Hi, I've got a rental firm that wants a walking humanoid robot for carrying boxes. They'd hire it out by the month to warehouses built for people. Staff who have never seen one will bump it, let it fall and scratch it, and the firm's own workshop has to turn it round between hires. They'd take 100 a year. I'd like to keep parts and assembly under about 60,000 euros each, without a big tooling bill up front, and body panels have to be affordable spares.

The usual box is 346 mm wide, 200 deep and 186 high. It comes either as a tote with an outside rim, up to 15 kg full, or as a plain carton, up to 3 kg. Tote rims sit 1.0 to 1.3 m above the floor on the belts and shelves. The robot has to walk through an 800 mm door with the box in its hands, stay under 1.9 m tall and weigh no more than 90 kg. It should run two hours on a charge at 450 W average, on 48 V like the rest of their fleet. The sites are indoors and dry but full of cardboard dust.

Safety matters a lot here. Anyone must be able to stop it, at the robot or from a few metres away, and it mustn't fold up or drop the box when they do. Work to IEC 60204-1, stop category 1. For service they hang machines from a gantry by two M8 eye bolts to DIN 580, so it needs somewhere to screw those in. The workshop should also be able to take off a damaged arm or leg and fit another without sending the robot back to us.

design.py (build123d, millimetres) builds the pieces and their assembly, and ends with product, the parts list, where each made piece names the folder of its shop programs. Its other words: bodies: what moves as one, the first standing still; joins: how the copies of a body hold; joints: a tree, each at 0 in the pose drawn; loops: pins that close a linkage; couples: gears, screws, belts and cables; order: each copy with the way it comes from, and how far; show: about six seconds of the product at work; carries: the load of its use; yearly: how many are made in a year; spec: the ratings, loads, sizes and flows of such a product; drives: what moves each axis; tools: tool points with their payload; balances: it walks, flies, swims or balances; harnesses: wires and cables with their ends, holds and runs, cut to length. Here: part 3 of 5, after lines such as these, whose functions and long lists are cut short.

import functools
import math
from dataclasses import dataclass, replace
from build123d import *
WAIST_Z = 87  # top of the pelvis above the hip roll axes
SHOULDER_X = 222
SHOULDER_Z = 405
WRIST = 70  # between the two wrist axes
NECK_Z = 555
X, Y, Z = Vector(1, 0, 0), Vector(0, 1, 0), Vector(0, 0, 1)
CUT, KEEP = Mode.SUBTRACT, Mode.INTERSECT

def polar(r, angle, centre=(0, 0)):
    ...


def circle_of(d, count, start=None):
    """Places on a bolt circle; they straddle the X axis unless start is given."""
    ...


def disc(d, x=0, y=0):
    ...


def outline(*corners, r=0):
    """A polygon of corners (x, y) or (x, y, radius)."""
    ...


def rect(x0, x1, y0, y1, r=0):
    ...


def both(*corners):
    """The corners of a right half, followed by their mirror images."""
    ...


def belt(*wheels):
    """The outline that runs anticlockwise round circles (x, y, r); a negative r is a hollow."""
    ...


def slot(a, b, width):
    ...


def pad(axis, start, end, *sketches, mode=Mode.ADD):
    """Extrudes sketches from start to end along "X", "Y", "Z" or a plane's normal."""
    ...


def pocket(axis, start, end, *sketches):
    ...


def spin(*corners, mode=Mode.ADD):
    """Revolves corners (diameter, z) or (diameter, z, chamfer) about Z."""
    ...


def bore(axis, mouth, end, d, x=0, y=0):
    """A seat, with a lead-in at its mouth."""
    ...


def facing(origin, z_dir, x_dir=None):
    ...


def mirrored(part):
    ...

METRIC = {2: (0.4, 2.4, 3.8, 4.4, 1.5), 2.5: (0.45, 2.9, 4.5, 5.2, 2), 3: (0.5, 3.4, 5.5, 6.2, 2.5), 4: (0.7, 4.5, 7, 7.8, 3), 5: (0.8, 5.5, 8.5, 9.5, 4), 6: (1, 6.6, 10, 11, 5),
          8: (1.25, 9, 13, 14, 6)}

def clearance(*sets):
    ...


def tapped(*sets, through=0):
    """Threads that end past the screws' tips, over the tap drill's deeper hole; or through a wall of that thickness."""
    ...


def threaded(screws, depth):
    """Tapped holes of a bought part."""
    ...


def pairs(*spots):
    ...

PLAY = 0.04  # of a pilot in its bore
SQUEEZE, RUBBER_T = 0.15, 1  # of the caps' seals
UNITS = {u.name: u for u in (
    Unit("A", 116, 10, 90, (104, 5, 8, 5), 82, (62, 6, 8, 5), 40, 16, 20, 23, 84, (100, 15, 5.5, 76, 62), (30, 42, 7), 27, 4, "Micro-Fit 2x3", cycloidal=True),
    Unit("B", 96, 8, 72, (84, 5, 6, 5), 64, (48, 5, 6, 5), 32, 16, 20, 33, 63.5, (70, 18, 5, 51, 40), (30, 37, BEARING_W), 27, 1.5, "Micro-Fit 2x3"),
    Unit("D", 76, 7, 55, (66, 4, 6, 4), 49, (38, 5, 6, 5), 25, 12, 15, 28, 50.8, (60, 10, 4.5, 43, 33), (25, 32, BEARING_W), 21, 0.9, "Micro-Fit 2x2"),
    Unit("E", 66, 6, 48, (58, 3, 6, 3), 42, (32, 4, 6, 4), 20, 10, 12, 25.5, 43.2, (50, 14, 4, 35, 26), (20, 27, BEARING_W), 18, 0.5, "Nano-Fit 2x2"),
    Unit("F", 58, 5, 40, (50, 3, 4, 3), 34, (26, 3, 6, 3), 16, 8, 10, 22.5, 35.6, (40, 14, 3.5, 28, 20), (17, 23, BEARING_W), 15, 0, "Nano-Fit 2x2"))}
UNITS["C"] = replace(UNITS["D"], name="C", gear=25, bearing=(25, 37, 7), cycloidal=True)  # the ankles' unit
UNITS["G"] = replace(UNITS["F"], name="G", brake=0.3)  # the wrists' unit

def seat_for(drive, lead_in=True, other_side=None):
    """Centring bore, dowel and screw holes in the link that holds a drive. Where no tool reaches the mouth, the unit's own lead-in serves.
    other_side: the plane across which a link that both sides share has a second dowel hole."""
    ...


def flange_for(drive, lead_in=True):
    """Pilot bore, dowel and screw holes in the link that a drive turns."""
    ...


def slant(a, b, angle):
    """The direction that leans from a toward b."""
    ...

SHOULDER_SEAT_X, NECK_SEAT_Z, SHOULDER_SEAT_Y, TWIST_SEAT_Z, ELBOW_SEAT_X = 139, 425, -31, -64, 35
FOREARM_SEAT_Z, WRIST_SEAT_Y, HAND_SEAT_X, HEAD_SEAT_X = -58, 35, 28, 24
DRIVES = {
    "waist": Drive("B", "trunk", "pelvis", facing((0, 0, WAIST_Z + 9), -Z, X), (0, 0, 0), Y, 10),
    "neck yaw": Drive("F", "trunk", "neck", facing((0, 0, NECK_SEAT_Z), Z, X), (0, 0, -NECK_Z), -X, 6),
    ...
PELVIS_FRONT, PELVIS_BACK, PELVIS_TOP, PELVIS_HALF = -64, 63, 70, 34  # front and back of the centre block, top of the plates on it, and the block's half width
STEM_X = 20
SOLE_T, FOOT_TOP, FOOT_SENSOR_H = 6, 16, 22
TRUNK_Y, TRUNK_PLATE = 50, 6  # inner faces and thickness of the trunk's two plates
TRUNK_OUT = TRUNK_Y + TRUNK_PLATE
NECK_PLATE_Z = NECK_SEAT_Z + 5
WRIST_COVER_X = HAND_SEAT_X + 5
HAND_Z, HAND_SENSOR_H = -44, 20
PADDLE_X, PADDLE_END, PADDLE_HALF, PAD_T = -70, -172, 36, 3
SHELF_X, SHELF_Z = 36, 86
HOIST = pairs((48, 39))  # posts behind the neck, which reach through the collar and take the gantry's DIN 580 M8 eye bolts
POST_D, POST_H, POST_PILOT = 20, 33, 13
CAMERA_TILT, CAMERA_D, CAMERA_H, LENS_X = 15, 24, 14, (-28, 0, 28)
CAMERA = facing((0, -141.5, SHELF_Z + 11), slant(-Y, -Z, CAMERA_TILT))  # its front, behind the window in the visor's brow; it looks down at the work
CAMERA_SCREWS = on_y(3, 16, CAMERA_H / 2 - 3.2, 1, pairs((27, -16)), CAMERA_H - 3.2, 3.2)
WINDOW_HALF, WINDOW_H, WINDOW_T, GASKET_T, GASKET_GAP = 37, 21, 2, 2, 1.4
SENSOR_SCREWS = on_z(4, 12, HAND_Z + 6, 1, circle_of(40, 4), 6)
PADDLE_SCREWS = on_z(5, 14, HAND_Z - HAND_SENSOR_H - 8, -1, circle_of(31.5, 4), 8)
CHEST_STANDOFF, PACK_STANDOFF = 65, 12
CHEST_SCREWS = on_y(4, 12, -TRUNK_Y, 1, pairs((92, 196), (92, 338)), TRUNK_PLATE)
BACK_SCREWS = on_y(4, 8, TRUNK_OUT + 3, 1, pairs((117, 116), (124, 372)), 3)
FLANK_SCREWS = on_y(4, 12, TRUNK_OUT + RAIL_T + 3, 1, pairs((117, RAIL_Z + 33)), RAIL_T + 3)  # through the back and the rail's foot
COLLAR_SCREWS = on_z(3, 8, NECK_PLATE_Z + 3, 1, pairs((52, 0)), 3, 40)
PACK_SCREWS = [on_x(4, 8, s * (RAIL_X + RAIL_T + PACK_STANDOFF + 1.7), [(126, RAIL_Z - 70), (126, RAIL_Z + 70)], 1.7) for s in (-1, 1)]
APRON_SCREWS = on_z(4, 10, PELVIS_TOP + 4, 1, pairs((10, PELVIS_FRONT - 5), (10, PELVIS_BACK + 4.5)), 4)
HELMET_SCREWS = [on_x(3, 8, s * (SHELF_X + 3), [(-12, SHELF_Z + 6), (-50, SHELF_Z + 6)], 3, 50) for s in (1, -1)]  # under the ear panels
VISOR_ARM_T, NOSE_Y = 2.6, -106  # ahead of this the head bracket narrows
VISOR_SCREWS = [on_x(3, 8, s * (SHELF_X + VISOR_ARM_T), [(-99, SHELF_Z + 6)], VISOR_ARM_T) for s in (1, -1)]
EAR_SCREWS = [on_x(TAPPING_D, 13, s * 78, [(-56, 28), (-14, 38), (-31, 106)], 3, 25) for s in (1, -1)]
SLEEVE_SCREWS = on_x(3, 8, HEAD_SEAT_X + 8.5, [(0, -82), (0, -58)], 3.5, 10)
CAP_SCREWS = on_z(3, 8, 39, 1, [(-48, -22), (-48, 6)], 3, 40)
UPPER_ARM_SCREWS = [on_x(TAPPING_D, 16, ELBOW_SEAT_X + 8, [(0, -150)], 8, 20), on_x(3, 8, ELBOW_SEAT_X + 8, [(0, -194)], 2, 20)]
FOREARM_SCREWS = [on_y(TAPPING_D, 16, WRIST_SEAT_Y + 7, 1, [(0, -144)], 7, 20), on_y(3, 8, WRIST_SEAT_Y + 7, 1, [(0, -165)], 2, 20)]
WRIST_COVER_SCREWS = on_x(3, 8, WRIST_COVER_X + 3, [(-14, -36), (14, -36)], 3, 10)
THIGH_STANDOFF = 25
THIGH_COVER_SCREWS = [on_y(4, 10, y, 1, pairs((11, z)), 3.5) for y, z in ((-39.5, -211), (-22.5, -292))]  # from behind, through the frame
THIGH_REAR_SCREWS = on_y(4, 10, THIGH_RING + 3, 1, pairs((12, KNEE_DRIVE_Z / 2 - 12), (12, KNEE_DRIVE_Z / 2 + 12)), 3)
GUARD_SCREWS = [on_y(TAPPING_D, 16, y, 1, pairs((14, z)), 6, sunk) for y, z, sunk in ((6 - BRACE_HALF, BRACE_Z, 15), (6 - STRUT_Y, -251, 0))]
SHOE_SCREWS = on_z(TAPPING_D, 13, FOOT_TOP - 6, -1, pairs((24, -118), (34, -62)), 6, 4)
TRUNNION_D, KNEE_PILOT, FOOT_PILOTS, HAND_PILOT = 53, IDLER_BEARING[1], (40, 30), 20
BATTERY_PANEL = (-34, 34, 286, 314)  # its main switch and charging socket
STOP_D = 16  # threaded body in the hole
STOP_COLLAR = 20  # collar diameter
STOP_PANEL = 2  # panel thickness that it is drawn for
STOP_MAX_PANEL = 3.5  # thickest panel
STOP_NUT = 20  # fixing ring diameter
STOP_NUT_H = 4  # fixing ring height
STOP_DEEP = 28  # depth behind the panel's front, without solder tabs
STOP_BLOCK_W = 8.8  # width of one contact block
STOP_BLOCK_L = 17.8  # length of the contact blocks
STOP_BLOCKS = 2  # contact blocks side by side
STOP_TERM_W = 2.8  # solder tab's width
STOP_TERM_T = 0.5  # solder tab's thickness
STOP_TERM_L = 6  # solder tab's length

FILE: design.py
def make_stop_nut():
    with BuildPart() as nut:
        with Locations((0, 0, -STOP_PANEL - STOP_NUT_H / 2)):
            Cylinder(STOP_NUT / 2, STOP_NUT_H)
            with PolarLocations(STOP_NUT / 2, 12):
                Cylinder(0.05 * STOP_NUT, STOP_NUT_H, mode=Mode.SUBTRACT)
            Cylinder(STOP_D / 2, STOP_NUT_H, mode=Mode.SUBTRACT)
    return nut.part


def make_stop_contacts():
    top = -STOP_MAX_PANEL - STOP_NUT_H - 2
    with BuildPart() as contacts:
        with Locations((0, 0, top - 3)):
            Box(STOP_COLLAR, STOP_COLLAR, 6)  # coupling on the body's end
        fillet(contacts.edges().filter_by(Axis.Z), 2)
        with Locations((0, 0, (top - 6 - STOP_DEEP) / 2)):
            with GridLocations(STOP_BLOCK_W, 0, STOP_BLOCKS, 1):
                Box(STOP_BLOCK_W - 0.3, STOP_BLOCK_L, STOP_DEEP + top - 6)
        with Locations((0, 0, -STOP_DEEP - STOP_TERM_L / 2)):
            with GridLocations(STOP_BLOCK_W, STOP_BLOCK_L - 1.6 * STOP_TERM_W, STOP_BLOCKS, 2):
                Box(STOP_TERM_W, STOP_TERM_T, STOP_TERM_L)
    return contacts.part


BUTTON_D, BUTTON_L = 16, 20


def make_power_button():
    with BuildPart() as button:
        spin((0, 1.6), (11, 1.6), (11, 0.6), (12, 0.6), (12, 2), (BUTTON_D + 2, 2, 0.8), (BUTTON_D + 2, 0), (BUTTON_D, 0), (BUTTON_D, -12), (14, -12), (14, -BUTTON_L), (0, -BUTTON_L))
    return button.part


def make_button_nut():
    with BuildPart() as nut:
        pad("Z", 0, -3, outline(*circle_of(21.9, 6, 0)))
        pocket("Z", 0, -3, disc(BUTTON_D))
    return nut.part


# ---------------------------------------------------------------- neck and head
NECK_TIES = pairs((13, -43))  # holes for the ties of two cables


def make_neck_bracket():
    foot, web = NECK_PLATE_Z + 1 - NECK_Z, HEAD_SEAT_X + 5
    with BuildPart() as bracket:
        pad("Z", foot, foot + 6, rect(0, web, -19, 19), disc(38))
        pad("X", HEAD_SEAT_X, web, belt((0, 0, UNITS["F"].ring), (-39, -44, -20), (-19, foot, 0), (19, foot, 0), (39, -44, -20)))
        flange_for(DRIVES["neck yaw"])
        seat_for(DRIVES["neck pitch"])
        tapped(SLEEVE_SCREWS, through=5)
        pocket("X", HEAD_SEAT_X, web, *(disc(4.5, *spot) for spot in NECK_TIES))
    return bracket.part


def make_head_bracket():
    """Its nose slopes to seat the camera."""
    top, seat = SHELF_Z + 12, Plane(CAMERA.from_local_coords((0, -CAMERA_H / 2, 0)), X, CAMERA.y_dir)
    with BuildPart() as bracket:
        pad("X", SHELF_X - 6, SHELF_X, belt((0, 0, 19), (5, SHELF_Z, 0), (5, top, 0), (-90, top, 0), (-90, SHELF_Z, 0), (-70, SHELF_Z - 10, -10)))
        pad("Z", SHELF_Z, top, outline(*both((SHELF_X - 1, -130), (SHELF_X, NOSE_Y), (SHELF_X, 5))))
        pocket(seat, 0, 20, rect(-40, 40, 0, 40))
        pocket("Z", SHELF_Z + 4, top, rect(-SHELF_X + 6, SHELF_X - 6, NOSE_Y, -64, 9))
        pocket("Z", SHELF_Z, top, rect(-22, 22, -56, -4, 9), rect(-SHELF_X + 9, SHELF_X - 9, -96, -68, 9))
        pocket("X", 0, SHELF_X, slot((-12, 42), (-24, 68), 18))
        flange_for(DRIVES["neck pitch"])
        tapped(CAMERA_SCREWS.moved(CAMERA.location), through=12)
        tapped(*HELMET_SCREWS)
        tapped(*VISOR_SCREWS, through=7)
    return bracket.part


def make_depth_camera():
    with BuildPart() as camera:
        pad("Z", -CAMERA_D, 0, rect(-35, 35, -CAMERA_H / 2, CAMERA_H / 2, 3))
        pocket("Z", -1, 0, *(disc(9, x) for x in LENS_X))
        clearance(CAMERA_SCREWS)
    return camera.part


def window_shape(more=0):
    return rect(-WINDOW_HALF - more, WINDOW_HALF + more, -WINDOW_H / 2 - more, WINDOW_H / 2 + more, 3 + more)


def make_camera_window():
    """Flat optical sheet, square to the lenses."""
    with BuildPart() as window:
        pad("Z", 0, WINDOW_T, window_shape())
    return window.part


def make_camera_gasket():
    """Squeezed between camera and window, it keeps the projector's light from the two imagers."""
    with BuildPart() as gasket:
        pad("Z", -GASKET_T, 0, rect(-35.3, 35.3, -7.8, 7.8, 2))
        pocket("Z", -GASKET_T, 0, *(disc(9.5, x) for x in LENS_X))
    return gasket.part


def make_fisheye():
    with BuildPart() as camera:
        spin((0, -18), (12, -18), (12, 0), (9, 0), (6, 1.5), (0, 2))
    return camera.part


# ---------------------------------------------------------------- arms
GROOVE_W = 5  # for the cable


def make_shoulder_bracket():
    flange, ring = SHOULDER_SEAT_X + UNITS["D"].nose - SHOULDER_X, SHOULDER_SEAT_Y - UNITS["D"].plate
    with BuildPart() as bracket:
        pad("X", flange, -52, disc(50))
        pad("X", -52, -44, outline((ring, -36), (12, -36, 6), (26, -14, 10), (26, 14, 10), (12, 36, 6), (ring, 36)))
        pad("X", -52, -44, rect(20, 35, -10.5, 10.5, 2))  # two ears for the cable's tie
        pocket("X", -52, -44, *(disc(9, 29.5, s * 13.5) for s in (-1, 1)))
        pad("Y", ring, SHOULDER_SEAT_Y, belt((0, 0, UNITS["D"].ring), (-44, 36, 0), (-52, 36, 0), (-52, -36, 0), (-44, -36, 0)))
        pocket("Y", -24.5, 35, rect(flange + DRIVES["shoulder pitch"].thickness, -20, -32.5, 32.5, 8.5))  # seat of the flange's screws
        pocket("Y", 0, 35, rect(-68, -30, -4.5, 4.5, 4.4))  # for the cable
        flange_for(DRIVES["shoulder pitch"])
        seat_for(DRIVES["shoulder roll"])
        tapped(CAP_SCREWS, CAP_SCREWS.moved(Pos(-96, 0, 0) * Rot(0, 180, 0)))
    return bracket.part


def tab(radius, root, reach, half):
    """A disc that runs out along x into a strip, which is straight from root to reach."""
    r = 6 if radius > half else 0
    return belt((0, 0, radius), (root, -half - r, -r), (reach, -half, 0), (reach, half, 0), (root, half + r, -r))


def angle_bracket(first, depth, inward, foot_radius=0):
    """Hangs on the flange of the first drive; the cable follows a groove down its outside and passes through above its foot."""
    plane, nose, half = first.out, first.unit.nose, first.unit.output / 2 + 1.5
    face = nose + first.thickness
    pad(plane, nose, face, rect(0, depth, -half, half), disc(2 * half))
    reach = plane.origin.dot(plane.z_dir) + face
    pad(Plane((0, 0, -depth), plane.z_dir, Z), 0, inward, tab(max(foot_radius, half), reach - first.thickness, reach, half))
    pocket(plane, face - 3, face, slot((0, 0), (depth - inward - 5, 0), GROOVE_W))
    pocket(plane, nose, face, slot((depth - inward - 10, 0), (depth - inward - 5.2, 0), 10))
    flange_for(first, lead_in=False)


def make_arm_yoke():
    with BuildPart() as yoke:
        angle_bracket(DRIVES["shoulder roll"], -TWIST_SEAT_Z - UNITS["E"].nose, DRIVES["arm twist"].thickness)
        flange_for(DRIVES["arm twist"])
    return yoke.part


def make_elbow_link():
    with BuildPart() as link:
        angle_bracket(DRIVES["elbow"], -FOREARM_SEAT_Z - UNITS["E"].nose, DRIVES["forearm twist"].thickness)
        flange_for(DRIVES["forearm twist"])
    return link.part


def make_hand_bracket():
    with BuildPart() as bracket:
        angle_bracket(DRIVES["wrist roll"], -HAND_Z, 6, 27)
        bore("Z", HAND_Z, HAND_Z + 6, HAND_PILOT)
        clearance(SENSOR_SCREWS)
    return bracket.part


ARM_STUD, ARM_PEG = 9, 6.2  # of the covers, through the bones and into them


def peg_seat(screws):
    """On the bone's far side, above the stud."""
    x, y, z = screws[0].plane.from_local_coords((*screws[0].spots[0], -screws[1].grip))
    return facing((-x, -y, z + 50), -screws[0].plane.z_dir)

def arm_bone(twist, hinge, half, cover, other_side, haunch=0):
    """A closed frame: a ring for the twist drive, a stringer on each side of it, and a diagonal that gathers both onto the next hinge's ring.
    haunch: how much thicker the frame is where it meets that ring."""
    across, z, (stud, screw) = hinge.seat.z_dir, twist.seat.origin.Z, cover
    inner, top, end = hinge.seat.origin.dot(across), z + twist.unit.plate, hinge.seat.origin.Z
    web, side = Plane((0, 0, 0), Z, across), Plane((0, 0, 0), across, across.cross(Z))
    outer, gap, floor, foot = inner + hinge.unit.plate, inner + 0.5, z - twist.unit.length - 15, end + hinge.unit.ring + 1 + haunch
    swell = [(outer, end + 22, 4.2), (outer + haunch, end + 27), (outer + haunch, foot + 5, 40), (outer, foot + 16, 40)] if haunch else []
    pad(web, inner, outer + haunch, belt((end, 0, hinge.unit.ring), (end + 62, -half - 40, -40), (top, -half, 0), (top, half, 0), (end + 62, half + 40, -40)))
    pad(side, -40, 40, outline((0, top), (0, end - 40), (outer, end - 40), *swell, (outer, top)), mode=KEEP)
    pad(side, -half, half, outline((-outer, top, 3), (-outer, floor - 9, 12), (inner, foot, 4.2), (inner, foot - 4), (outer, foot - 4), (outer, top)))
    pad("Z", z, top, disc(2 * twist.unit.ring))
    pocket(side, -40, 40, rect(-gap, gap, floor, z, 4.2))
    slope = (floor - 9 - foot) / (inner + outer)
    pocket(side, -40, 40, outline((inner - (floor - 14 - foot) / slope, floor - 6), (gap, floor - 6), (gap, foot + 8), r=4.2))
    pocket(stud.plane, -stud.grip, -2 * outer - stud.grip, *stud.discs(ARM_STUD + 1))
    pocket(peg_seat(cover), 0, gap - outer, disc(ARM_PEG + 0.3))
    seat_for(twist, False, other_side)
    seat_for(hinge, False, other_side)
    clearance(stud, replace(hinge.mount, sunk=hinge.mount.sunk + haunch))
    tapped(screw, through=outer - gap)


def make_upper_arm_bone():
    with BuildPart() as bone:
        arm_bone(DRIVES["arm twist"], DRIVES["elbow"], 15, UPPER_ARM_SCREWS, Plane.XZ)
    return bone.part


def make_forearm_bone():
    with BuildPart() as bone:
        arm_bone(DRIVES["forearm twist"], DRIVES["wrist pitch"], 14, FOREARM_SCREWS, Plane.YZ, 3)
    return bone.part


def make_wrist_link():
    inner = WRIST_SEAT_Y + UNITS["G"].nose
    outer = inner + 6
    with BuildPart() as link:
        pad("Y", inner, outer, belt((0, 0, 19), (-11, -42, 6), (WRIST_COVER_X - 1, -47, 1), (WRIST_COVER_X - 1, -31, 1)))
        pad("X", HAND_SEAT_X, WRIST_COVER_X, belt((0, -WRIST, UNITS["G"].ring), (outer - 1, -47, 1), (outer - 1, -32, 1), (-16, -37, 6)))
        pocket("Y", outer - 3, outer, slot((0, 0), (0, -36), GROOVE_W))
        pocket("Y", inner, outer, slot((0, -34), (0, -39), 8.5))
        flange_for(DRIVES["wrist pitch"], lead_in=False)
        seat_for(DRIVES["wrist roll"])
        tapped(WRIST_COVER_SCREWS, through=5)
    return link.part


def make_hand_sensor():
    low = HAND_Z - HAND_SENSOR_H
    with BuildPart() as sensor:
        spin((0, low - 2), (HAND_PILOT - PLAY, low - 2), (HAND_PILOT - PLAY, low), (54, low, 1), (54, low + 7), (52, low + 7), (52, low + 9), (54, low + 9), (54, HAND_Z, 1),
             (HAND_PILOT - PLAY, HAND_Z), (HAND_PILOT - PLAY, HAND_Z + 2), (0, HAND_Z + 2))
        threaded(SENSOR_SCREWS, 8)
        threaded(PADDLE_SCREWS, 8)
    return sensor.part


PADDLE_TOP = HAND_Z - HAND_SENSOR_H


def make_paddle():
    with BuildPart() as paddle:
        pad("Z", PADDLE_TOP - 8, PADDLE_TOP, rect(PADDLE_X, 0, -PADDLE_HALF, PADDLE_HALF), disc(2 * PADDLE_HALF))
        pad("X", PADDLE_X, PADDLE_X + 8, outline((-PADDLE_HALF, PADDLE_TOP), (-PADDLE_HALF, PADDLE_END, 6), (PADDLE_HALF, PADDLE_END, 6), (PADDLE_HALF, PADDLE_TOP)))
        pocket("X", PADDLE_X, PADDLE_X + 8, *(rect(y - 9, y + 9, PADDLE_END + 12, PADDLE_TOP - 36, 4.5) for y in (-14, 14)))
        bore("Z", PADDLE_TOP, PADDLE_TOP - 8, HAND_PILOT)
        pocket("X", PADDLE_X, PADDLE_X + 8, *(disc(3.4, y, PADDLE_END + 10 + 20 * k) for k in range(4) for y in (6 - PADDLE_HALF, PADDLE_HALF - 6)))  # for fingers and hooks
        pocket("Z", PADDLE_TOP - 8, PADDLE_TOP, *(disc(3.4, *spot) for spot in circle_of(62, 12)))
        clearance(PADDLE_SCREWS)
    return paddle.part


PAD_SHAPE = rect(-PADDLE_HALF, PADDLE_HALF, PADDLE_END, PADDLE_TOP - 2, 6)


def make_paddle_pad():
    with BuildPart() as rubber:
        pad("Z", 0, PAD_T, PAD_SHAPE)
    return rubber.part


CARTON = (346, 200, 186)  # a little wider than the gap between the rubber pads, which squeeze it


def make_carton():
    w, d, h = (size / 2 for size in CARTON)
    with BuildPart() as carton:
        pad("Z", -h, h, rect(-w, w, -d, d, 3))
        pocket("Z", 4 - h, h - 4, rect(4 - w, w - 4, 4 - d, d - 4))
        pocket("Z", h - 4, h, rect(4 - w, w - 4, -0.8, 0.8))  # between the flaps
    return carton.part


# ---------------------------------------------------------------- skin
WALL = 2.8
DECK_T, DECK_OPENING = 1.5, 196  # of the apron's deck
SEAM = 0.8
BOSS = 10  # round a screw's well
DRAFT = 1
SLOPE = math.tan(math.radians(DRAFT))

# Rows of a skin: z, front, crease x, crease y, half width, y of the widest line, back, fullness of the back, fullness of the flank, shift in x
TRUNK_SKIN = [(88, -143, 88, -129, 142, 10, 108, 0.86, 0.62), (150, -149, 87, -134, 138, 10, 104, 0.86, 0.62), (235, -165, 87, -149, 141, 10, 105, 0.86, 0.6),
              (290, -172, 92, -154, 152, 10, 109, 0.86, 0.55), (335, -168, 106, -143, 166, 10, 115, 0.84, 0.52), (365, -159, 128, -119, 168, 10, 118, 0.82, 0.55),
              (390, -146, 151, -84, 167, 10, 114, 0.8, 0.6), (420, -119, 152, -62, 164, 10, 99, 0.8, 0.6), (445, -82, 147, -42, 158, 8, 72, 0.8, 0.6),
              (458, -49, 139, -25, 149, 5, 44, 0.8, 0.6), (464, -18, 122, -9, 130, 2, 17, 0.8, 0.6)]
APRON_SKIN = [(-14, -126, 88, -113, 152, 10, 132, 0.86, 0.7), (50, -137, 88, -123, 151, 10, 130, 0.86, 0.66), (68, -140, 88, -126, 145, 10, 115, 0.86, 0.63),
              (87, -143, 88, -129, 142, 10, 108, 0.86, 0.62)]
HEAD_SKIN = [(-57, -99, 30, -95, 40, -76, -46, 0.6, 0.8), (-50, -116, 46, -108, 57, -70, -14, 0.6, 0.8), (-30, -124, 57, -110, 69, -58, 22, 0.62, 0.8),
             (15, -133, 62, -114, 79, -38, 54, 0.64, 0.74), (55, -140, 62, -119, 86, -26, 65, 0.66, 0.66), (80, -144, 61, -126, 87, -24, 68, 0.66, 0.64),
             (98, -152, 59, -141, 86, -24, 68, 0.66, 0.58), (117, -159, 56, -150, 83, -26, 63, 0.66, 0.54), (145, -148, 50, -138, 73, -30, 47, 0.64, 0.54),
             (168, -120, 44, -112, 59, -40, 20, 0.64, 0.56), (180, -93, 34, -88, 43, -48, -8, 0.64, 0.56), (184, -72, 18, -69, 23, -52, -32, 0.64, 0.56)]
# Rows of the thigh's sleeve: z, front, fullness of the front, fullness of the back, half width, shift in x, back
THIGH_SKIN = [(-340, -58, 3.6, 2.6, 56, 5, 50), (-280, -70, 3.8, 2.6, 67, 10, 62), (-200, -81, 3.9, 2.6, 76, 11, 78), (-120, -85, 3.9, 2.8, 79, 8, 86),
              (-30, -80, 4, 2.8, 76.5, 4, 87), (70, -74, 4, 2.8, 72, -0.5, 82)]
SHIN_SKIN = [(-338, -39, 21, -37, 46, 10, 40, 0.6, 0.78), (-290, -46, 26, -44, 52, 10, 40, 0.6, 0.78), (-200, -55, 31, -53, 60, 10, 40, 0.6, 0.8),
             (-100, -57, 35, -55, 63, 10, 40, 0.6, 0.8), (-26, -55, 37, -53, 62, 10, 40, 0.6, 0.8)]
SHOE_SKIN = [(16, -171, 24, -165, 53, -75, 85, 0.7, 0.82), (26, -170, 23, -164, 53, -72, 85, 0.7, 0.82), (39, -160, 19, -155, 51, -58, 83, 0.7, 0.76),
             (52, -137, 14, -133, 45, -44, 74, 0.68, 0.68), (63, -108, 10, -105, 35, -36, 52, 0.64, 0.62), (70, -78, 7, -76, 22, -30, 20, 0.6, 0.6), (72, -56, 5, -55, 11, -30, -6, 0.6, 0.6)]
CAP_SKIN = [(-52, -70, 52, -68, 61, 4, 58, 0.76, 0.8), (-22, -70, 52, -68, 63, 8, 53, 0.82, 0.8), (4, -70, 52, -68, 63, 8, 46.5, 0.9, 0.8),
            (22, -70, 52, -68, 62, 4, 39.5, 0.92, 0.8), (34, -70, 52, -68, 61, -2, 30, 0.92, 0.8), (48, -70, 52, -68, 58.5, -11, 15, 0.92, 0.8)]
UPPER_ARM_SKIN = [(-292, -44, 27, -38, 51, 2, 45, 0.92, 0.85, -2), (-245, -46, 28, -40, 51, 2, 46.5, 0.9, 0.85, -2), (-180, -47, 29, -41, 50, 2, 47, 0.76, 0.85, 0),
                  (-90, -48, 29, -42, 50, 2, 48, 0.7, 0.85, 0), (-59, -45, 28, -39, 49, 2, 45, 0.7, 0.85, 0)]
FOREARM_SKIN = [(-256, -46, 24, -44, 40, 8, 54, 0.92, 0.85), (-180, -47, 25, -45, 43, 6, 53, 0.84, 0.85), (-100, -46, 25, -42, 44, 4, 49, 0.72, 0.85),
                (-58, -45, 24, -41, 42, 4, 47, 0.7, 0.85)]


def even(rows):
    """Rows at even steps, on curves that pass through the given ones and never overshoot them."""
    steps = [math.hypot(b[0] - a[0], max(abs(b[i] - a[i]) for i in (1, 4, 6))) for a, b in zip(rows, rows[1:])]
    rates = [[(v - u) / h for u, v in zip(a, b)] for a, b, h in zip(rows, rows[1:], steps)]
    slopes = [rates[0], *([2 * p * q / (p + q) if p * q > 0 else 0 for p, q in zip(a, b)] for a, b in zip(rates, rates[1:])), rates[-1]]
    out, count = [], 2 * len(rows)
    for i in range(count):
        s, k = i * sum(steps) / (count - 1), 0
        while k < len(steps) - 1 and s > steps[k]:
            s, k = s - steps[k], k + 1
        t, h = s / steps[k], steps[k]
        out.append([(1 + 2 * t) * (1 - t) ** 2 * a + t * (1 - t) ** 2 * h * p + t * t * (3 - 2 * t) * b + t * t * (t - 1) * h * q
                    for a, b, p, q in zip(rows[k], rows[k + 1], slopes[k], slopes[k + 1])])
    return out


def section(z, front, crease_x, crease_y, half, widest, back, full, flank, shift=0):
    """A crowned front panel between two creases, and one curve round both flanks and the back."""

    def along(poles, t):
        return poles[0] if len(poles) == 1 else along([a + (b - a) * t for a, b in zip(poles, poles[1:])], t)

    side = [Vector(crease_x, crease_y), Vector(half, widest + flank * (crease_y - widest)), Vector(half, widest)]
    rear = [side[-1], Vector(half, widest + full * (back - widest)), Vector(full * half, back), Vector(0, back)]
    points = [along(side, k / 3) for k in range(3)] + [along(rear, k / 4) for k in range(5)]
    points += [Vector(-p.X, p.Y) for p in points[-2::-1]]
    panel = [points[-1], Vector(0, 2 * front - crease_y), points[0]]
    return [[p + Vector(shift, 0, z) for p in run] for run in ([along(panel, k / 2) for k in range(3)], points)]


def skin(rows, wall=0.0, ends=(False, False), at=Plane.XY):
    """The solid through the rows, or with a wall the room in it. ends: whether bottom and top are closed, or by what share of the wall."""
    sections = [section(*row) for row in even(rows)]
    half = max(row[4] for row in rows)
    front, back = min(row[1] for row in rows), max(row[6] for row in rows)
    low, high = rows[0][0], rows[-1][0]
    floor, roof = (wall * (closed or -0.4) for closed in ends)

    def inward(p):
        return Vector(p.X * (1 - wall / half), p.Y - wall * (2 * (p.Y - front) / (back - front) - 1), p.Z + floor - (floor + roof) * (p.Z - low) / (high - low))

    wires = [Wire([Edge.make_spline([inward(p) for p in run], parameters=list(range(len(run)))) for run in s]) for s in sections]
    return Solid.make_loft([at * w for w in wires])


def shell(rows, bosses=(), wall=WALL, **shape):
    """Adds a hollow skin; bosses are solids left standing in its room."""
    room = skin(rows, wall, **shape)
    add(skin(rows, **shape))
    add(room.cut(*bosses) if bosses else room, mode=CUT)


def grown(corners, by):
    """The outline of corners, moved outward."""
    face = outline(*corners)
    return Face(face.outer_wire().offset_2d(by, kind=Kind.INTERSECTION))


def posts(screws, start, end, d=BOSS):
    """Bosses along the screws, from start to end above their heads."""
    return [Solid.make_cylinder(d / 2, end - start, Plane(screws.plane.location * Pos(*spot, start))) for spot in screws.spots]


def wells(screws, height):
    """Bosses that carry the heads of screws at the bottom of wells."""
    return posts(screws, -screws.grip, height)


def studs(screws, depth, d=8):
    """Bosses that take tapping screws."""
    return posts(screws, -depth, -screws.grip, d)


def tapered(plane, length, *sketches, angle=DRAFT, mode=Mode.ADD):
    """Extrudes sketches, widening on the way."""
    extrude([plane * s for s in sketches], amount=abs(length), dir=plane.z_dir * math.copysign(1, length), taper=-angle, mode=mode)


def cones(screws, start, end, d):
    """Moulded bosses or wells, d across at start and wider toward end."""
    planes = [Plane(screws.plane.location * Pos(*spot, start) * Rot(180 * (end < start), 0, 0)) for spot in screws.spots]
    return [Solid.make_cone(d / 2, d / 2 + abs(end - start) * SLOPE, abs(end - start), plane) for plane in planes]


# Trunk; chest and back are drawn from their moulds along Y
TRUNK_WALL = 3
SHOULDER_HOLE = 88
COARSE_HOLE = 4.8  # M4, ISO 273; it takes up the scatter of the back's shrinkage
COLLAR = both((62, -112, 40), (84, 8.5, 60), (58, 62, 40))
NECK_D = 78
BACK_SKIN = [(*row[:5], -1.6 * row[5], *row[6:]) for row in TRUNK_SKIN]  # widest ahead of the seam, for draft
HEM = TRUNK_SKIN[0][0] + 2  # of the pack
PACK_HALF, PACK_FRONT, PACK_BACK, PACK_TOP = 116, 75, 222, 400
BUTTON_SEAT = facing((1 - PACK_HALF + (150 - PACK_FRONT) * SLOPE, 140, 349), slant(-X, Y, DRAFT), slant(Y, X, DRAFT))  # the power button, on the right flank
STOP_SEAT = facing((0, 158, PACK_TOP - 14), slant(Z, Y, DRAFT))


SHOULDER_RIM = ((124, 362, 88, 86), (172, 396, 62, 61))  # swells round each shoulder: x, z of the middle, half depth, half height
RIM_FACE = 167.5


def shoulder_rims(way, wall):
    with BuildPart(mode=Mode.PRIVATE) as rims:
        for s in (-1, 1):
            ovals = [Wire.make_ellipse(deep - wall, high - wall, Plane((s * (x - wall), 0, z), -way * Y, X)) for x, z, deep, high in SHOULDER_RIM]
            add(Solid.make_loft(ovals, ruled=True))
        pad("Z", 280, 480, outline(*both((RIM_FACE - wall - 200 * SLOPE, -100), (RIM_FACE - wall, 0), (RIM_FACE - wall - 200 * SLOPE, 100))), mode=KEEP)
    return rims.solids()


def trunk_half(way, wall=0):
    """The solid of the chest (way -1) or the back (1), or the room in it. Its floor slides over the apron's deck, so the waist opens no gap."""
    top, start, floor = TRUNK_SKIN[-1][0] - 0.2 - wall, way * (SEAM / 2 - wall), TRUNK_SKIN[0][0] + 0.2 + wall
    with BuildPart(mode=Mode.PRIVATE) as half:
        add(skin(BACK_SKIN if way > 0 else TRUNK_SKIN, wall, (False, True)))
        add(shoulder_rims(way, wall))
        pad("X", -200, 200, outline((start, floor), (way * 180, floor + 1.9), (way * 180, top - 180 * SLOPE), (start, top)), mode=KEEP)
        if wall == TRUNK_WALL:
            fillet([e for e in half.faces().sort_by(Axis.Z)[0].edges() if e.geom_type != GeomType.LINE], wall / 2)
    return half.part


def trunk_openings():
    with BuildPart(mode=Mode.PRIVATE) as openings:
        pad("X", -200, 200, disc(SHOULDER_HOLE, 0, SHOULDER_Z), disc(16, 0, 150), disc(16, 0, 128))  # the small ones are vents
        pad("Z", 410, 500, grown(COLLAR, SEAM))
        pad("Z", 80, HEM + 4, outline(*both((125, -TRUNK_OUT - 5), (129, 0), (125, TRUNK_OUT + 5))))  # round the frame
    return openings.part


def air_inlet():
    """In the chest's floor, between the opening of the apron's deck and the air duct."""
    with BuildPart(mode=Mode.PRIVATE) as inlet:
        pad("Z", 80, HEM + 4, disc(DECK_OPENING - 12))
    return inlet.part


def make_chest():
    tops = CHEST_SCREWS.moved(Pos(0, -CHEST_STANDOFF - TRUNK_PLATE, 0))
    bosses = [boss - hole for boss, hole in zip(cones(tops, 0, -35, 8.4), cones(tops, -36, 1, 2.1))]  # the standoffs cut their own thread
    with BuildPart() as chest:
        add(trunk_half(-1))
        add(trunk_half(-1, TRUNK_WALL).cut(*bosses), mode=CUT)
        add([trunk_openings(), air_inlet()], mode=CUT)
    return chest.part


def back_window():
    """Behind the pack."""
    with BuildPart(mode=Mode.PRIVATE) as window:
        tapered(Plane.XZ.offset(-140), 100, rect(-PACK_HALF + 12, PACK_HALF - 12, HEM + 12, 354, 8), angle=3.5)
    return window.part


def back_wells(start, d):
    return [cone for screws in (BACK_SCREWS, FLANK_SCREWS) for cone in cones(screws, start, 70, d)]


def make_back():
    with BuildPart() as back:
        add(trunk_half(1))
        add(trunk_half(1, TRUNK_WALL).cut(*back_wells(-TRUNK_WALL, 11.4)), mode=CUT)
        add([trunk_openings(), back_window(), *back_wells(0, 7.8)], mode=CUT)
        for screws in (BACK_SCREWS, FLANK_SCREWS):
            pocket(screws.plane, 0, -screws.grip, *screws.discs(COARSE_HOLE))
    return back.part


def make_collar():
    with BuildPart() as collar:
        shell(TRUNK_SKIN, wells(COLLAR_SCREWS, 40), wall=TRUNK_WALL, ends=(False, True))
        pad("Z", 410, 480, outline(*COLLAR), mode=KEEP)
        pocket("Z", 410, 480, disc(NECK_D + 4), *(disc(POST_D + 2 * SEAM, *spot) for spot in HOIST))
        clearance(COLLAR_SCREWS)
    return collar.part


def pack_block(inset):
    """The pack's solid, or the room in it, with the trough in which the stop button stands."""
    depth, front, low = PACK_BACK - PACK_FRONT, PACK_FRONT - inset, HEM + inset  # clears the apron as the waist turns
    with BuildPart(mode=Mode.PRIVATE) as block:
        pad("X", -130, 130, outline((front, low), (PACK_BACK - inset, low + depth * SLOPE, 22 - inset), (PACK_BACK - inset, PACK_TOP - 22 - inset, 34 - inset),
                                    (150, PACK_TOP - inset, 80 - inset), (front, PACK_TOP + (150 - PACK_FRONT) * SLOPE - inset)))
        pad("Z", 0, 480, outline(*both((PACK_HALF - inset, PACK_FRONT - 10), (PACK_HALF - inset - (depth + 20) * SLOPE, PACK_BACK + 10))), mode=KEEP)
        fillet([e for f in block.faces() if abs(f.normal_at().X) > 0.9 for e in f.edges() if e.center().Y > PACK_FRONT + 1], 16 - inset)
        floor = -inset * STOP_PANEL / WALL
        tapered(Plane.XZ.offset(inset - 136), -100, rect(-22 - inset, 22 + inset, STOP_SEAT.origin.Z + (22 + inset) * SLOPE + floor, 420, 6 + inset), mode=CUT)
    return block.part


def pack_panel(side):
    """What a side core takes out: the sunk panel, the seats of two screws and that of the power button."""
    with BuildPart(mode=Mode.PRIVATE) as panel:
        pad("X", side * 100, side * 160, outline((116, 118), (192, 118, 14), (192, 350, 18), (124, 366)))
        pocket("Z", 0, 480, outline(*both((PACK_HALF - 0.8, PACK_FRONT - 10), (PACK_HALF - 0.8 - 200 * SLOPE, PACK_FRONT + 190))))
        screws = PACK_SCREWS[side > 0]
        pad(screws.plane, 0, 5, *screws.discs(7.8))
        pad(screws.plane, 0, -5, *screws.discs(4.5))
        if side < 0:
            pad(BUTTON_SEAT, 0, 5, disc(BUTTON_D + 3))
            pad(BUTTON_SEAT, 0, -5, disc(BUTTON_D + 0.2))
    return panel.part


PACK_OUTLETS = [slot((x, 122), (x, 172), 4) for x in range(-60, 61, 12)]
PACK_WINDOW = rect(*(edge + gap for edge, gap in zip(BATTERY_PANEL, (-1, 1, -1, 1))), 4)  # round the battery's panel


def make_pack_cover():
    with BuildPart() as pack:
        add(pack_block(0))
        add([pack_block(WALL), skin(BACK_SKIN, -SEAM), pack_panel(-1), pack_panel(1)], mode=CUT)
        pocket("Y", PACK_BACK - 5, PACK_BACK, PACK_WINDOW, *PACK_OUTLETS)
        pocket(STOP_SEAT, 1, -4, disc(STOP_D + 0.2))
    return pack.part


def make_apron():
    """The seam above it belongs to the waist. Its deck keeps fingers out, and is open only where the trunk's floor always covers it."""
    with BuildPart() as apron:
        ribs = [Solid.make_box(60, 100, 4, Plane((-30, y, PELVIS_TOP))) for y in (-164, PELVIS_BACK)]
        shell(APRON_SKIN, ribs, ends=(False, DECK_T / WALL))
        pocket("Z", PELVIS_TOP + 4, WAIST_Z, disc(DECK_OPENING))
        pocket("X", -200, 200, outline((-108, -30), (-106, -6), (-78, 52, 40), (0, 72, 150), (90, 60, 200), (150, 54), (150, -30)))
        pocket("Y", -200, -60, *(outline((s * 60, -20), (s * 60, -14), (s * 104, -8, 50), (s * 142, 44), (s * 170, 44), (s * 170, -20)) for s in (-1, 1)))
        clearance(APRON_SCREWS)
    return apron.part


# Head, in its frame on the neck pitch axis
HELMET_WALL, INLAY = 4.5, 2.0  # visor and ear panels lie in rebates
HEAD_ENDS = dict(ends=(True, True))
EAR = [(-95, -18, 20), (-85, -48, 14), (-38, -36, 60), (32, 22, 60), (48, 88, 50), (16, 136, 40), (-40, 138, 60), (-78, 116, 50), (-100, 66, 60)]
VISOR_EDGE = [(-102, -70), (-100, -24, 100), (-106, 86, 24), (-146, 117, 16)]  # from the chin to the brow
VISOR_TOP = (-170, 118.5)
VISOR = [*VISOR_EDGE, VISOR_TOP, (-170, -70)]
VISOR_GATE_Y, VISOR_GATE_Z = (-158.7, -157.2), 117.9  # a land in the seam, where the mould's tab is cut off
BROW_Z, BROW_END = 77, -118  # the notch under the brow
POD_FACE = facing((87, 0, 0), slant(X, Y, 7.7), slant(Y, -X, 7.7))
EAR_LENS = facing((88, -90, 20), -Y)  # fisheye camera in the pod's front
EAR_LEAD = (-76, 20)
EAR_BOSS = 9


def make_helmet():
    bosses = [post for screws in HELMET_SCREWS for post in wells(screws, 50)] + [post for screws in EAR_SCREWS for post in posts(screws, -screws.length - 4, 10, EAR_BOSS + 4)]
    with BuildPart() as helmet:
        shell(HEAD_SKIN, bosses, wall=HELMET_WALL, **HEAD_ENDS)
        with BuildPart(mode=CUT):  # rebates
            pad("X", -100, 100, grown(VISOR, SEAM))
            for side in (-1, 1):
                pad("X", side * 30, side * 100, grown(EAR, 2 * SEAM))
            add(skin(HEAD_SKIN, INLAY + 0.2, **HEAD_ENDS), mode=CUT)
        pocket("X", -100, 100, outline((-105, -70), (-111, 84), (-146, 112.5), (-170, 113), (-170, -70)))
        pocket("Y", -170, -130, rect(-WINDOW_HALF - 4, WINDOW_HALF + 4, 90, 113.2, 4))  # passes over the camera's plugs and the window's frame
        pocket("X", HEAD_SEAT_X - UNITS["F"].length - 0.5, 0, disc(UNITS["F"].d + 1))  # round the pitch drive's cap
        pocket("X", HEAD_SEAT_X - UNITS["F"].length - RUBBER_T - 0.5, 0, disc(52))  # and its lid
        pocket("Z", -70, -2, rect(-45, 45, -130, 90, 20))  # the neck swings in here
        pocket("X", -100, 100, disc(14, *EAR_LEAD))
        for screws in EAR_SCREWS:
            pocket(screws.plane, -screws.grip, 10, *screws.discs(EAR_BOSS + 0.6))
        clearance(*HELMET_SCREWS)
        tapped(*EAR_SCREWS)
    return helmet.part


def brow(more):
    """The notch seen from the side; it opens toward the front, for draft."""
    return outline((-170, BROW_Z - 2.6 - more), (BROW_END + more, BROW_Z - 1.6 - more, 1.2), (BROW_END + more, BROW_Z + 1.6 + more, 1.2), (-170, BROW_Z + 2.6 + more))


def window_way(more, start, end):
    """The window as the mould's draw sees it, so much larger, between two planes before the camera."""
    z, half = CAMERA.origin.Z - 0.6, WINDOW_H / 2 - 0.1 + more
    with BuildPart(mode=Mode.PRIVATE) as way:
        tapered(Plane.XZ.offset(132), 40, rect(-WINDOW_HALF - more, WINDOW_HALF + more, z - half, z + half, 3 + more))
        pad(CAMERA, start, end, rect(-60, 60, -40, 40), mode=KEEP)
    return way.part


def visor_blank():
    """Drawn from its mould along Y. Two arms reach back from the window's frame to the head bracket."""
    tip, z = VISOR_SCREWS[0].spots[0][0] + 5, SHELF_Z + 6
    length, half = tip + 145, 5
    with BuildPart() as visor:
        shell(HEAD_SKIN, wall=INLAY, **HEAD_ENDS)
        with BuildPart():  # the rib behind the notch
            pad("X", -100, 100, brow(INLAY))
            add(skin(HEAD_SKIN, INLAY / 2, **HEAD_ENDS), mode=KEEP)
            add(skin(HEAD_SKIN, 2 * INLAY + 0.4, **HEAD_ENDS), mode=CUT)
        pad("X", -100, 100, outline(*VISOR), mode=KEEP)
        pad("Y", *VISOR_GATE_Y, rect(-6, 6, VISOR_GATE_Z - 0.6, VISOR_GATE_Z))
        with BuildPart(mode=CUT):
            pad("X", -100, 100, brow(0))
            add(skin(HEAD_SKIN, INLAY + 0.4, **HEAD_ENDS), mode=CUT)
        with BuildPart():  # the window's frame
            add(window_way(2.3, 0, 20))
            add(skin(HEAD_SKIN, INLAY / 2, **HEAD_ENDS), mode=KEEP)
            add(window_way(2.3, 0, GASKET_GAP + WINDOW_T))
        with BuildPart():
            for s in (-1, 1):
                tapered(Plane.XZ.offset(-tip), length, rect(*sorted((s * (SHELF_X + 0.11), s * (SHELF_X + VISOR_ARM_T - 0.05))), z - half, z + half, 0.6), angle=0.55)
            pocket(CAMERA, 0.5, 20, rect(-60, 60, -40, 40))
        add([window_way(0.2, GASKET_GAP, 25), window_way(-1.7, -1, GASKET_GAP + 1)], mode=CUT)
    return visor.part


def make_visor():
    with BuildPart() as visor:
        add(visor_blank())
        for screws in VISOR_SCREWS:
            pocket(screws.plane, 1, -screws.grip - 1, *screws.discs(METRIC[screws.m][1]))
    return visor.part


def make_ear_panel():
    """The left one; its pod rises toward the front. Two of its three screws sit in the pod's sunk slot."""
    screws = EAR_SCREWS[0]
    pod = Solid.make_loft([Plane.XZ.offset(-y) * outline((55, z - h), (x, z - h * 0.62, 3), (x, z + h * 0.62, 3), (55, z + h * 1.5)).outer_wire()
                           for y, x, z, h in ((-90, 99, 20, 27), (14, 85, 44, 19))], ruled=True)
    with BuildPart() as ear:
        add(skin(HEAD_SKIN, **HEAD_ENDS))
        pad("X", 30, 100, outline(*EAR), mode=KEEP)
        add(pod)
        add(skin(HEAD_SKIN, INLAY, **HEAD_ENDS).cut(*posts(screws, -screws.grip, 10, EAR_BOSS)), mode=CUT)
        pocket(POD_FACE, -2, 10, slot((-14, 38), (-56, 28), 15))
        pocket(EAR_LENS, 1, -0.8, outline((-13, -17), (9, -14), (9, 14), (-11, 23), r=2))  # sunk face round the lens
        pocket(EAR_LENS, 1, -18, disc(12.2))
        pocket("X", 50, EAR_LENS.origin.X + 1, disc(9, *EAR_LEAD))
        clearance(screws)
    return ear.part


def make_neck_sleeve():
    with BuildPart() as sleeve:
        spin((NECK_D - 5, -108), (NECK_D, -108), (NECK_D, -34, 1), (NECK_D - 5, -34))
        pad("X", HEAD_SEAT_X + 5, 37, rect(-8, 8, -90, -50, 2))
        clearance(SLEEVE_SCREWS)
    return sleeve.part


# Arms
CAP_PLANE = Plane((0, 0, 0), Y, X)
CAP_HEM = Plane((0, 0, 0), X, slant(-Y, -Z, 16))  # the front hangs lower than the back


def make_shoulder_cap():
    with BuildPart() as cap:
        rest = Solid.make_cylinder(BOSS / 2, 40, Plane((-15, SHOULDER_SEAT_Y - 3.5, 38.8)))  # meets the bracket's ring when the cap is knocked
        add(skin(CAP_SKIN, at=CAP_PLANE))
        add(skin(CAP_SKIN, WALL, at=CAP_PLANE.offset(-WALL)).cut(rest, *wells(CAP_SCREWS, 40)), mode=CUT)  # set back, so that the slope keeps its wall
        pocket(CAP_HEM, -90, 90, outline((-70, -90), (70, -90), (70, 70), (45, 70), (45, -6, 12), (4, -21, 80), (-70, -27)))
        pocket("Z", -40, 80, outline((60, -52.5), (9.5, -52.5, 4), (9.5, -37.5, 4), (33, -34, 8), (33, 26, 16), (60, 44)))  # the yoke rises through here
        pocket("Y", -80, -40, disc(4, -10, 0))
        clearance(CAP_SCREWS)
    return cap.part


def arm_bosses(screws):
    seat = peg_seat(screws)
    peg = Solid.make_cylinder(BOSS / 2, 30, seat) + Solid.make_cylinder(ARM_PEG / 2, 4, seat.offset(-3))
    return [*(post for s in screws for post in posts(s, -2, 20)), *studs(screws[0], 100, ARM_STUD), peg]


ARM_SEAM = 22  # x of the seam between the upper arm's covers
CROOK = [(-60, -178), (-19, -201, 8), (-19, -290, 26), (24, -290), (24, -310), (-60, -310)]  # the forearm folds into this


def make_upper_arm_cover(outer):
    """The inner one shuts the crook of the elbow, and its cheek covers the drive's end; the outer one runs out in a flap behind the elbow link."""
    with BuildPart() as cover:
        add(skin(UPPER_ARM_SKIN))
        with BuildPart(mode=CUT):
            add(skin(UPPER_ARM_SKIN, WALL).cut(*arm_bosses(UPPER_ARM_SCREWS)))
            if not outer:
                pocket("X", -60, 60, grown(CROOK, WALL))
        if outer:
            pocket("X", -60, 60, outline((-60, -186), (-24, -194, 20), (14, -228, 20), (36, -246, 20), (36, -300), (-60, -300)))
        else:
            pocket("X", -60, 60, outline(*CROOK))
            pocket("X", ELBOW_SEAT_X - UNITS["E"].length - 2, 60, rect(-60, 28, -310, -220))
        with BuildPart(mode=CUT if outer else KEEP):
            pad("Y", -60, 60, rect(-60, ARM_SEAM + SEAM * outer, -300, 0))
            add(posts(UPPER_ARM_SCREWS[0], -40, -4, ARM_STUD + 1))
        if outer:
            clearance(*UPPER_ARM_SCREWS)
        else:
            with BuildPart(mode=CUT):  # the vents lie in a sunk frame
                pad("Y", -60, -20, rect(-26, 19, -183.5, -158.5, 4))
                add(skin(UPPER_ARM_SKIN, 1.2), mode=CUT)
            pocket("Y", -60, -20, *(slot((-20, z), (13, z), 3.5) for z in (-178, -171, -164)), disc(4, 12, -78))
            tapped(UPPER_ARM_SCREWS[0])
    return cover.part


@functools.cache
def forearm_shell():
    with BuildPart() as arm:
        shell(FOREARM_SKIN, arm_bosses(FOREARM_SCREWS))
        pocket("X", -60, 60, rect(-31, 44, -270, -176, 12), outline((-60, -100), (-32, -84), (-14, -50), (-60, -50)), disc(3.4, 18, -76), disc(3.4, 18, -160))
        pocket("Y", -60, 60, *(outline((s * 60, -170), (s * 26, -190), (s * 22, -250, 20), (0, -255), (0, -270), (s * 60, -270)) for s in (-1, 1)))
    return arm.part


def make_forearm_cover(lower):
    with BuildPart() as cover:
        add(forearm_shell())
        with BuildPart(mode=CUT if lower else KEEP):
            pad("Z", -300, 0, rect(-60, 60, -60, 24 + (SEAM if lower else 0)))
            add(posts(FOREARM_SCREWS[0], -40, -4, ARM_STUD + 1))
        if lower:
            clearance(*FOREARM_SCREWS)
        else:
            tapped(FOREARM_SCREWS[0])
    return cover.part


def make_wrist_cover():
    with BuildPart() as cover:
        pad("Y", -32, 25, outline((36, -44), (39, -44), (39, 10, 30), (28, 27), (25.5, 25.4), (36, 9.1, 27)))
        pad("X", 0, 50, rect(-32, 25, -44, 27, 8), mode=KEEP)
        pad("X", WRIST_COVER_X, 37, *(disc(8, *spot) for spot in WRIST_COVER_SCREWS.spots))
        pocket("X", 30, 50, disc(4, -3, -2))
        clearance(WRIST_COVER_SCREWS)
    return cover.part


# Legs
THIGH_SEAM = 20  # y of the seam between a thigh's two covers
THIGH_TOP = [(100, -8), (22, 46, 20), (-41, 22, 22), (-47, -112, 36), (-100, -122)]  # the fork swings in the window above this edge
THIGH_HEM = [(-100, -329), (-46, -334, 10), (-30, -300, 60), (-6, -196, 160), (100, -116)]
ROD_WAY = [(-50, -350), (-66, -232, 50), (40, -169), (40, -350)]  # on the outer side the knee rods come out


def sleeve(way, wall=0.0):
    """The solid of a thigh's front (way -1) or rear (1) cover, or the room in it. Both reach past the seam, and lean in from it for draft."""
    wires, seam, lean = [], THIGH_SEAM - way * (3 + wall), 2 * SLOPE
    for z, front, front_full, back_full, half, shift, back in even(THIGH_SKIN):
        deep, full = (front + wall - seam, front_full) if way < 0 else (back - wall - seam, back_full)
        spokes = [polar(1, 180 * k / 14) for k in range(15)]
        reach = [(abs(u) ** full + abs(v) ** full) ** (-1 / full) for u, v in spokes]
        points = [Vector(shift + u * r * (half - wall - lean * abs(deep) * v * r), seam + deep * v * r, z) for (u, v), r in zip(spokes, reach)]
        ends = [Vector(-lean, s * way, 0) * abs(deep) * math.pi / 14 for s in (1, -1)]
        wires.append(Wire([Edge.make_spline(points, ends, parameters=list(range(15)), scale=False), Edge.make_line(points[-1], points[0])]))
    return Solid.make_loft(wires)


def thigh_trim(way):
    """What stays of the sleeve, seen from the side."""
    with BuildPart(mode=Mode.PRIVATE) as trim:
        pad("X", -150, 150, outline(*THIGH_TOP, *THIGH_HEM))
        pocket("X", STEM_X, 150, outline(*ROD_WAY))
        pocket("X", -150, 150, rect(*sorted((THIGH_SEAM + way * SEAM / 2, -way * 150)), -400, 100))
    return trim.part

def thigh_bosses():
    """Cored down to the wall."""
    tops = [screws.moved(Pos(0, -THIGH_STANDOFF - screws.grip, 0)) for screws in THIGH_COVER_SCREWS]
    return [boss - hole for top in tops for boss, hole in zip(cones(top, 0, -19, 7), cones(top, -20, 1, 2.6))]


def make_thigh_cover():
    with BuildPart() as cover:
        add(sleeve(-1))
        add(sleeve(-1, WALL).cut(*thigh_bosses()), mode=CUT)
        add(thigh_trim(-1), mode=KEEP)
    return cover.part


def thigh_wells(start, d):
    return cones(THIGH_REAR_SCREWS, start, 30, d)


def make_thigh_rear_cover():
    """Closes the sleeve behind both drives and their cable."""
    with BuildPart() as cover:
        add(sleeve(1))
        add([sleeve(1, WALL).cut(*thigh_wells(-THIGH_REAR_SCREWS.grip, 12)), *thigh_wells(0, 7.8)], mode=CUT)
        add(thigh_trim(1), mode=KEEP)
        clearance(THIGH_REAR_SCREWS)
    return cover.part


def make_shin_guard():
    """Its top is bevelled and turns in as a lip."""
    with BuildPart() as guard:
        lip = Solid.make_box(140, 26, 9, Plane((-70, -70, -34)))
        shell(SHIN_SKIN, [lip, *(p for screws in GUARD_SCREWS for p in studs(screws, 60))], wall=3.2)
        with BuildPart(mode=KEEP):
            pad("X", -70, 70, outline((-70, -47), (-50, -27), (-45, -27), (-40, -35), (-40, -205, 100), (-22, -324, 6), (-32, -336), (-70, -336)))
            add([p for screws in GUARD_SCREWS for p in posts(screws, -60, -screws.grip, BOSS)])
        tapped(*GUARD_SCREWS)
    return guard.part


def make_shoe():
    """Drawn on the floor."""
    with BuildPart() as shoe:
        shell(SHOE_SKIN, studs(SHOE_SCREWS, 50), ends=(False, True))
        with BuildPart():  # the band round its foot
            add(skin(SHOE_SKIN, -1.2))
            pad("Z", FOOT_TOP + 0.8, FOOT_TOP + 10, rect(-70, 70, -180, 100), mode=KEEP)
            add(skin(SHOE_SKIN, WALL / 2), mode=CUT)
        pocket("Z", 36, 80, outline(*both((22, -48, 10), (42, -22, 30), (42, 20, 20), (64, 36), (64, 100))))
        tapped(SHOE_SCREWS)
    return shoe.part


# ---------------------------------------------------------------- the parts list, and how the robot goes together
SATIN, SHIN = "#a3a6b0 paint", "#44464c paint"
GREY_ANODISED, CLEAR_ANODISED = "#484b52 anodised aluminium", "aluminium"
HARD_ALLOY, ALLOY, STEEL, SEAL_RUBBER = "aluminium 7075-T6", "aluminium 6061-T6", "alloy steel 42CrMo4", "rubber NBR"
PIECES, MAKERS, SYMMETRY, PLACES = {}, {}, {}, {}
BODIES = {"pelvis": []}
JOINS, JOINTS, LOOPS, COUPLES, MOTORS, ORDER = [], [], [], [], [], []
UNIT_PARTS = {}  # copies of each drive that wires go to


def listed(name, entry, maker, args, symmetry):
    PIECES[name], MAKERS[name], SYMMETRY[name] = entry, functools.cache(lambda: maker(*args)), symmetry
    return name


def made(name, material, finish, maker, *args, symmetry="y"):
    """symmetry: the axis across which the piece is its own mirror image, so that both sides share it; None if they can't."""
    if symmetry:
        return listed(name, {"folder": name.lower().replace(" ", "_"), "material": material, "finish": finish}, maker, args, symmetry)
    left = MAKERS[made(f"{name} left", material, finish, maker, *args)]
    made(f"{name} right", material, finish, lambda: mirrored(left()), symmetry="x")
    return name


def bought(name, what, material, finish, grams, maker, *args, symmetry="y", **more):
    return listed(name, {"bought": what, "material": material, "finish": finish, "grams": round(grams, 1 if grams > 0.5 else 2), **more}, maker, args, symmetry)


def copies(name):
    return [place * MAKERS[name]() for place in PLACES[name]]
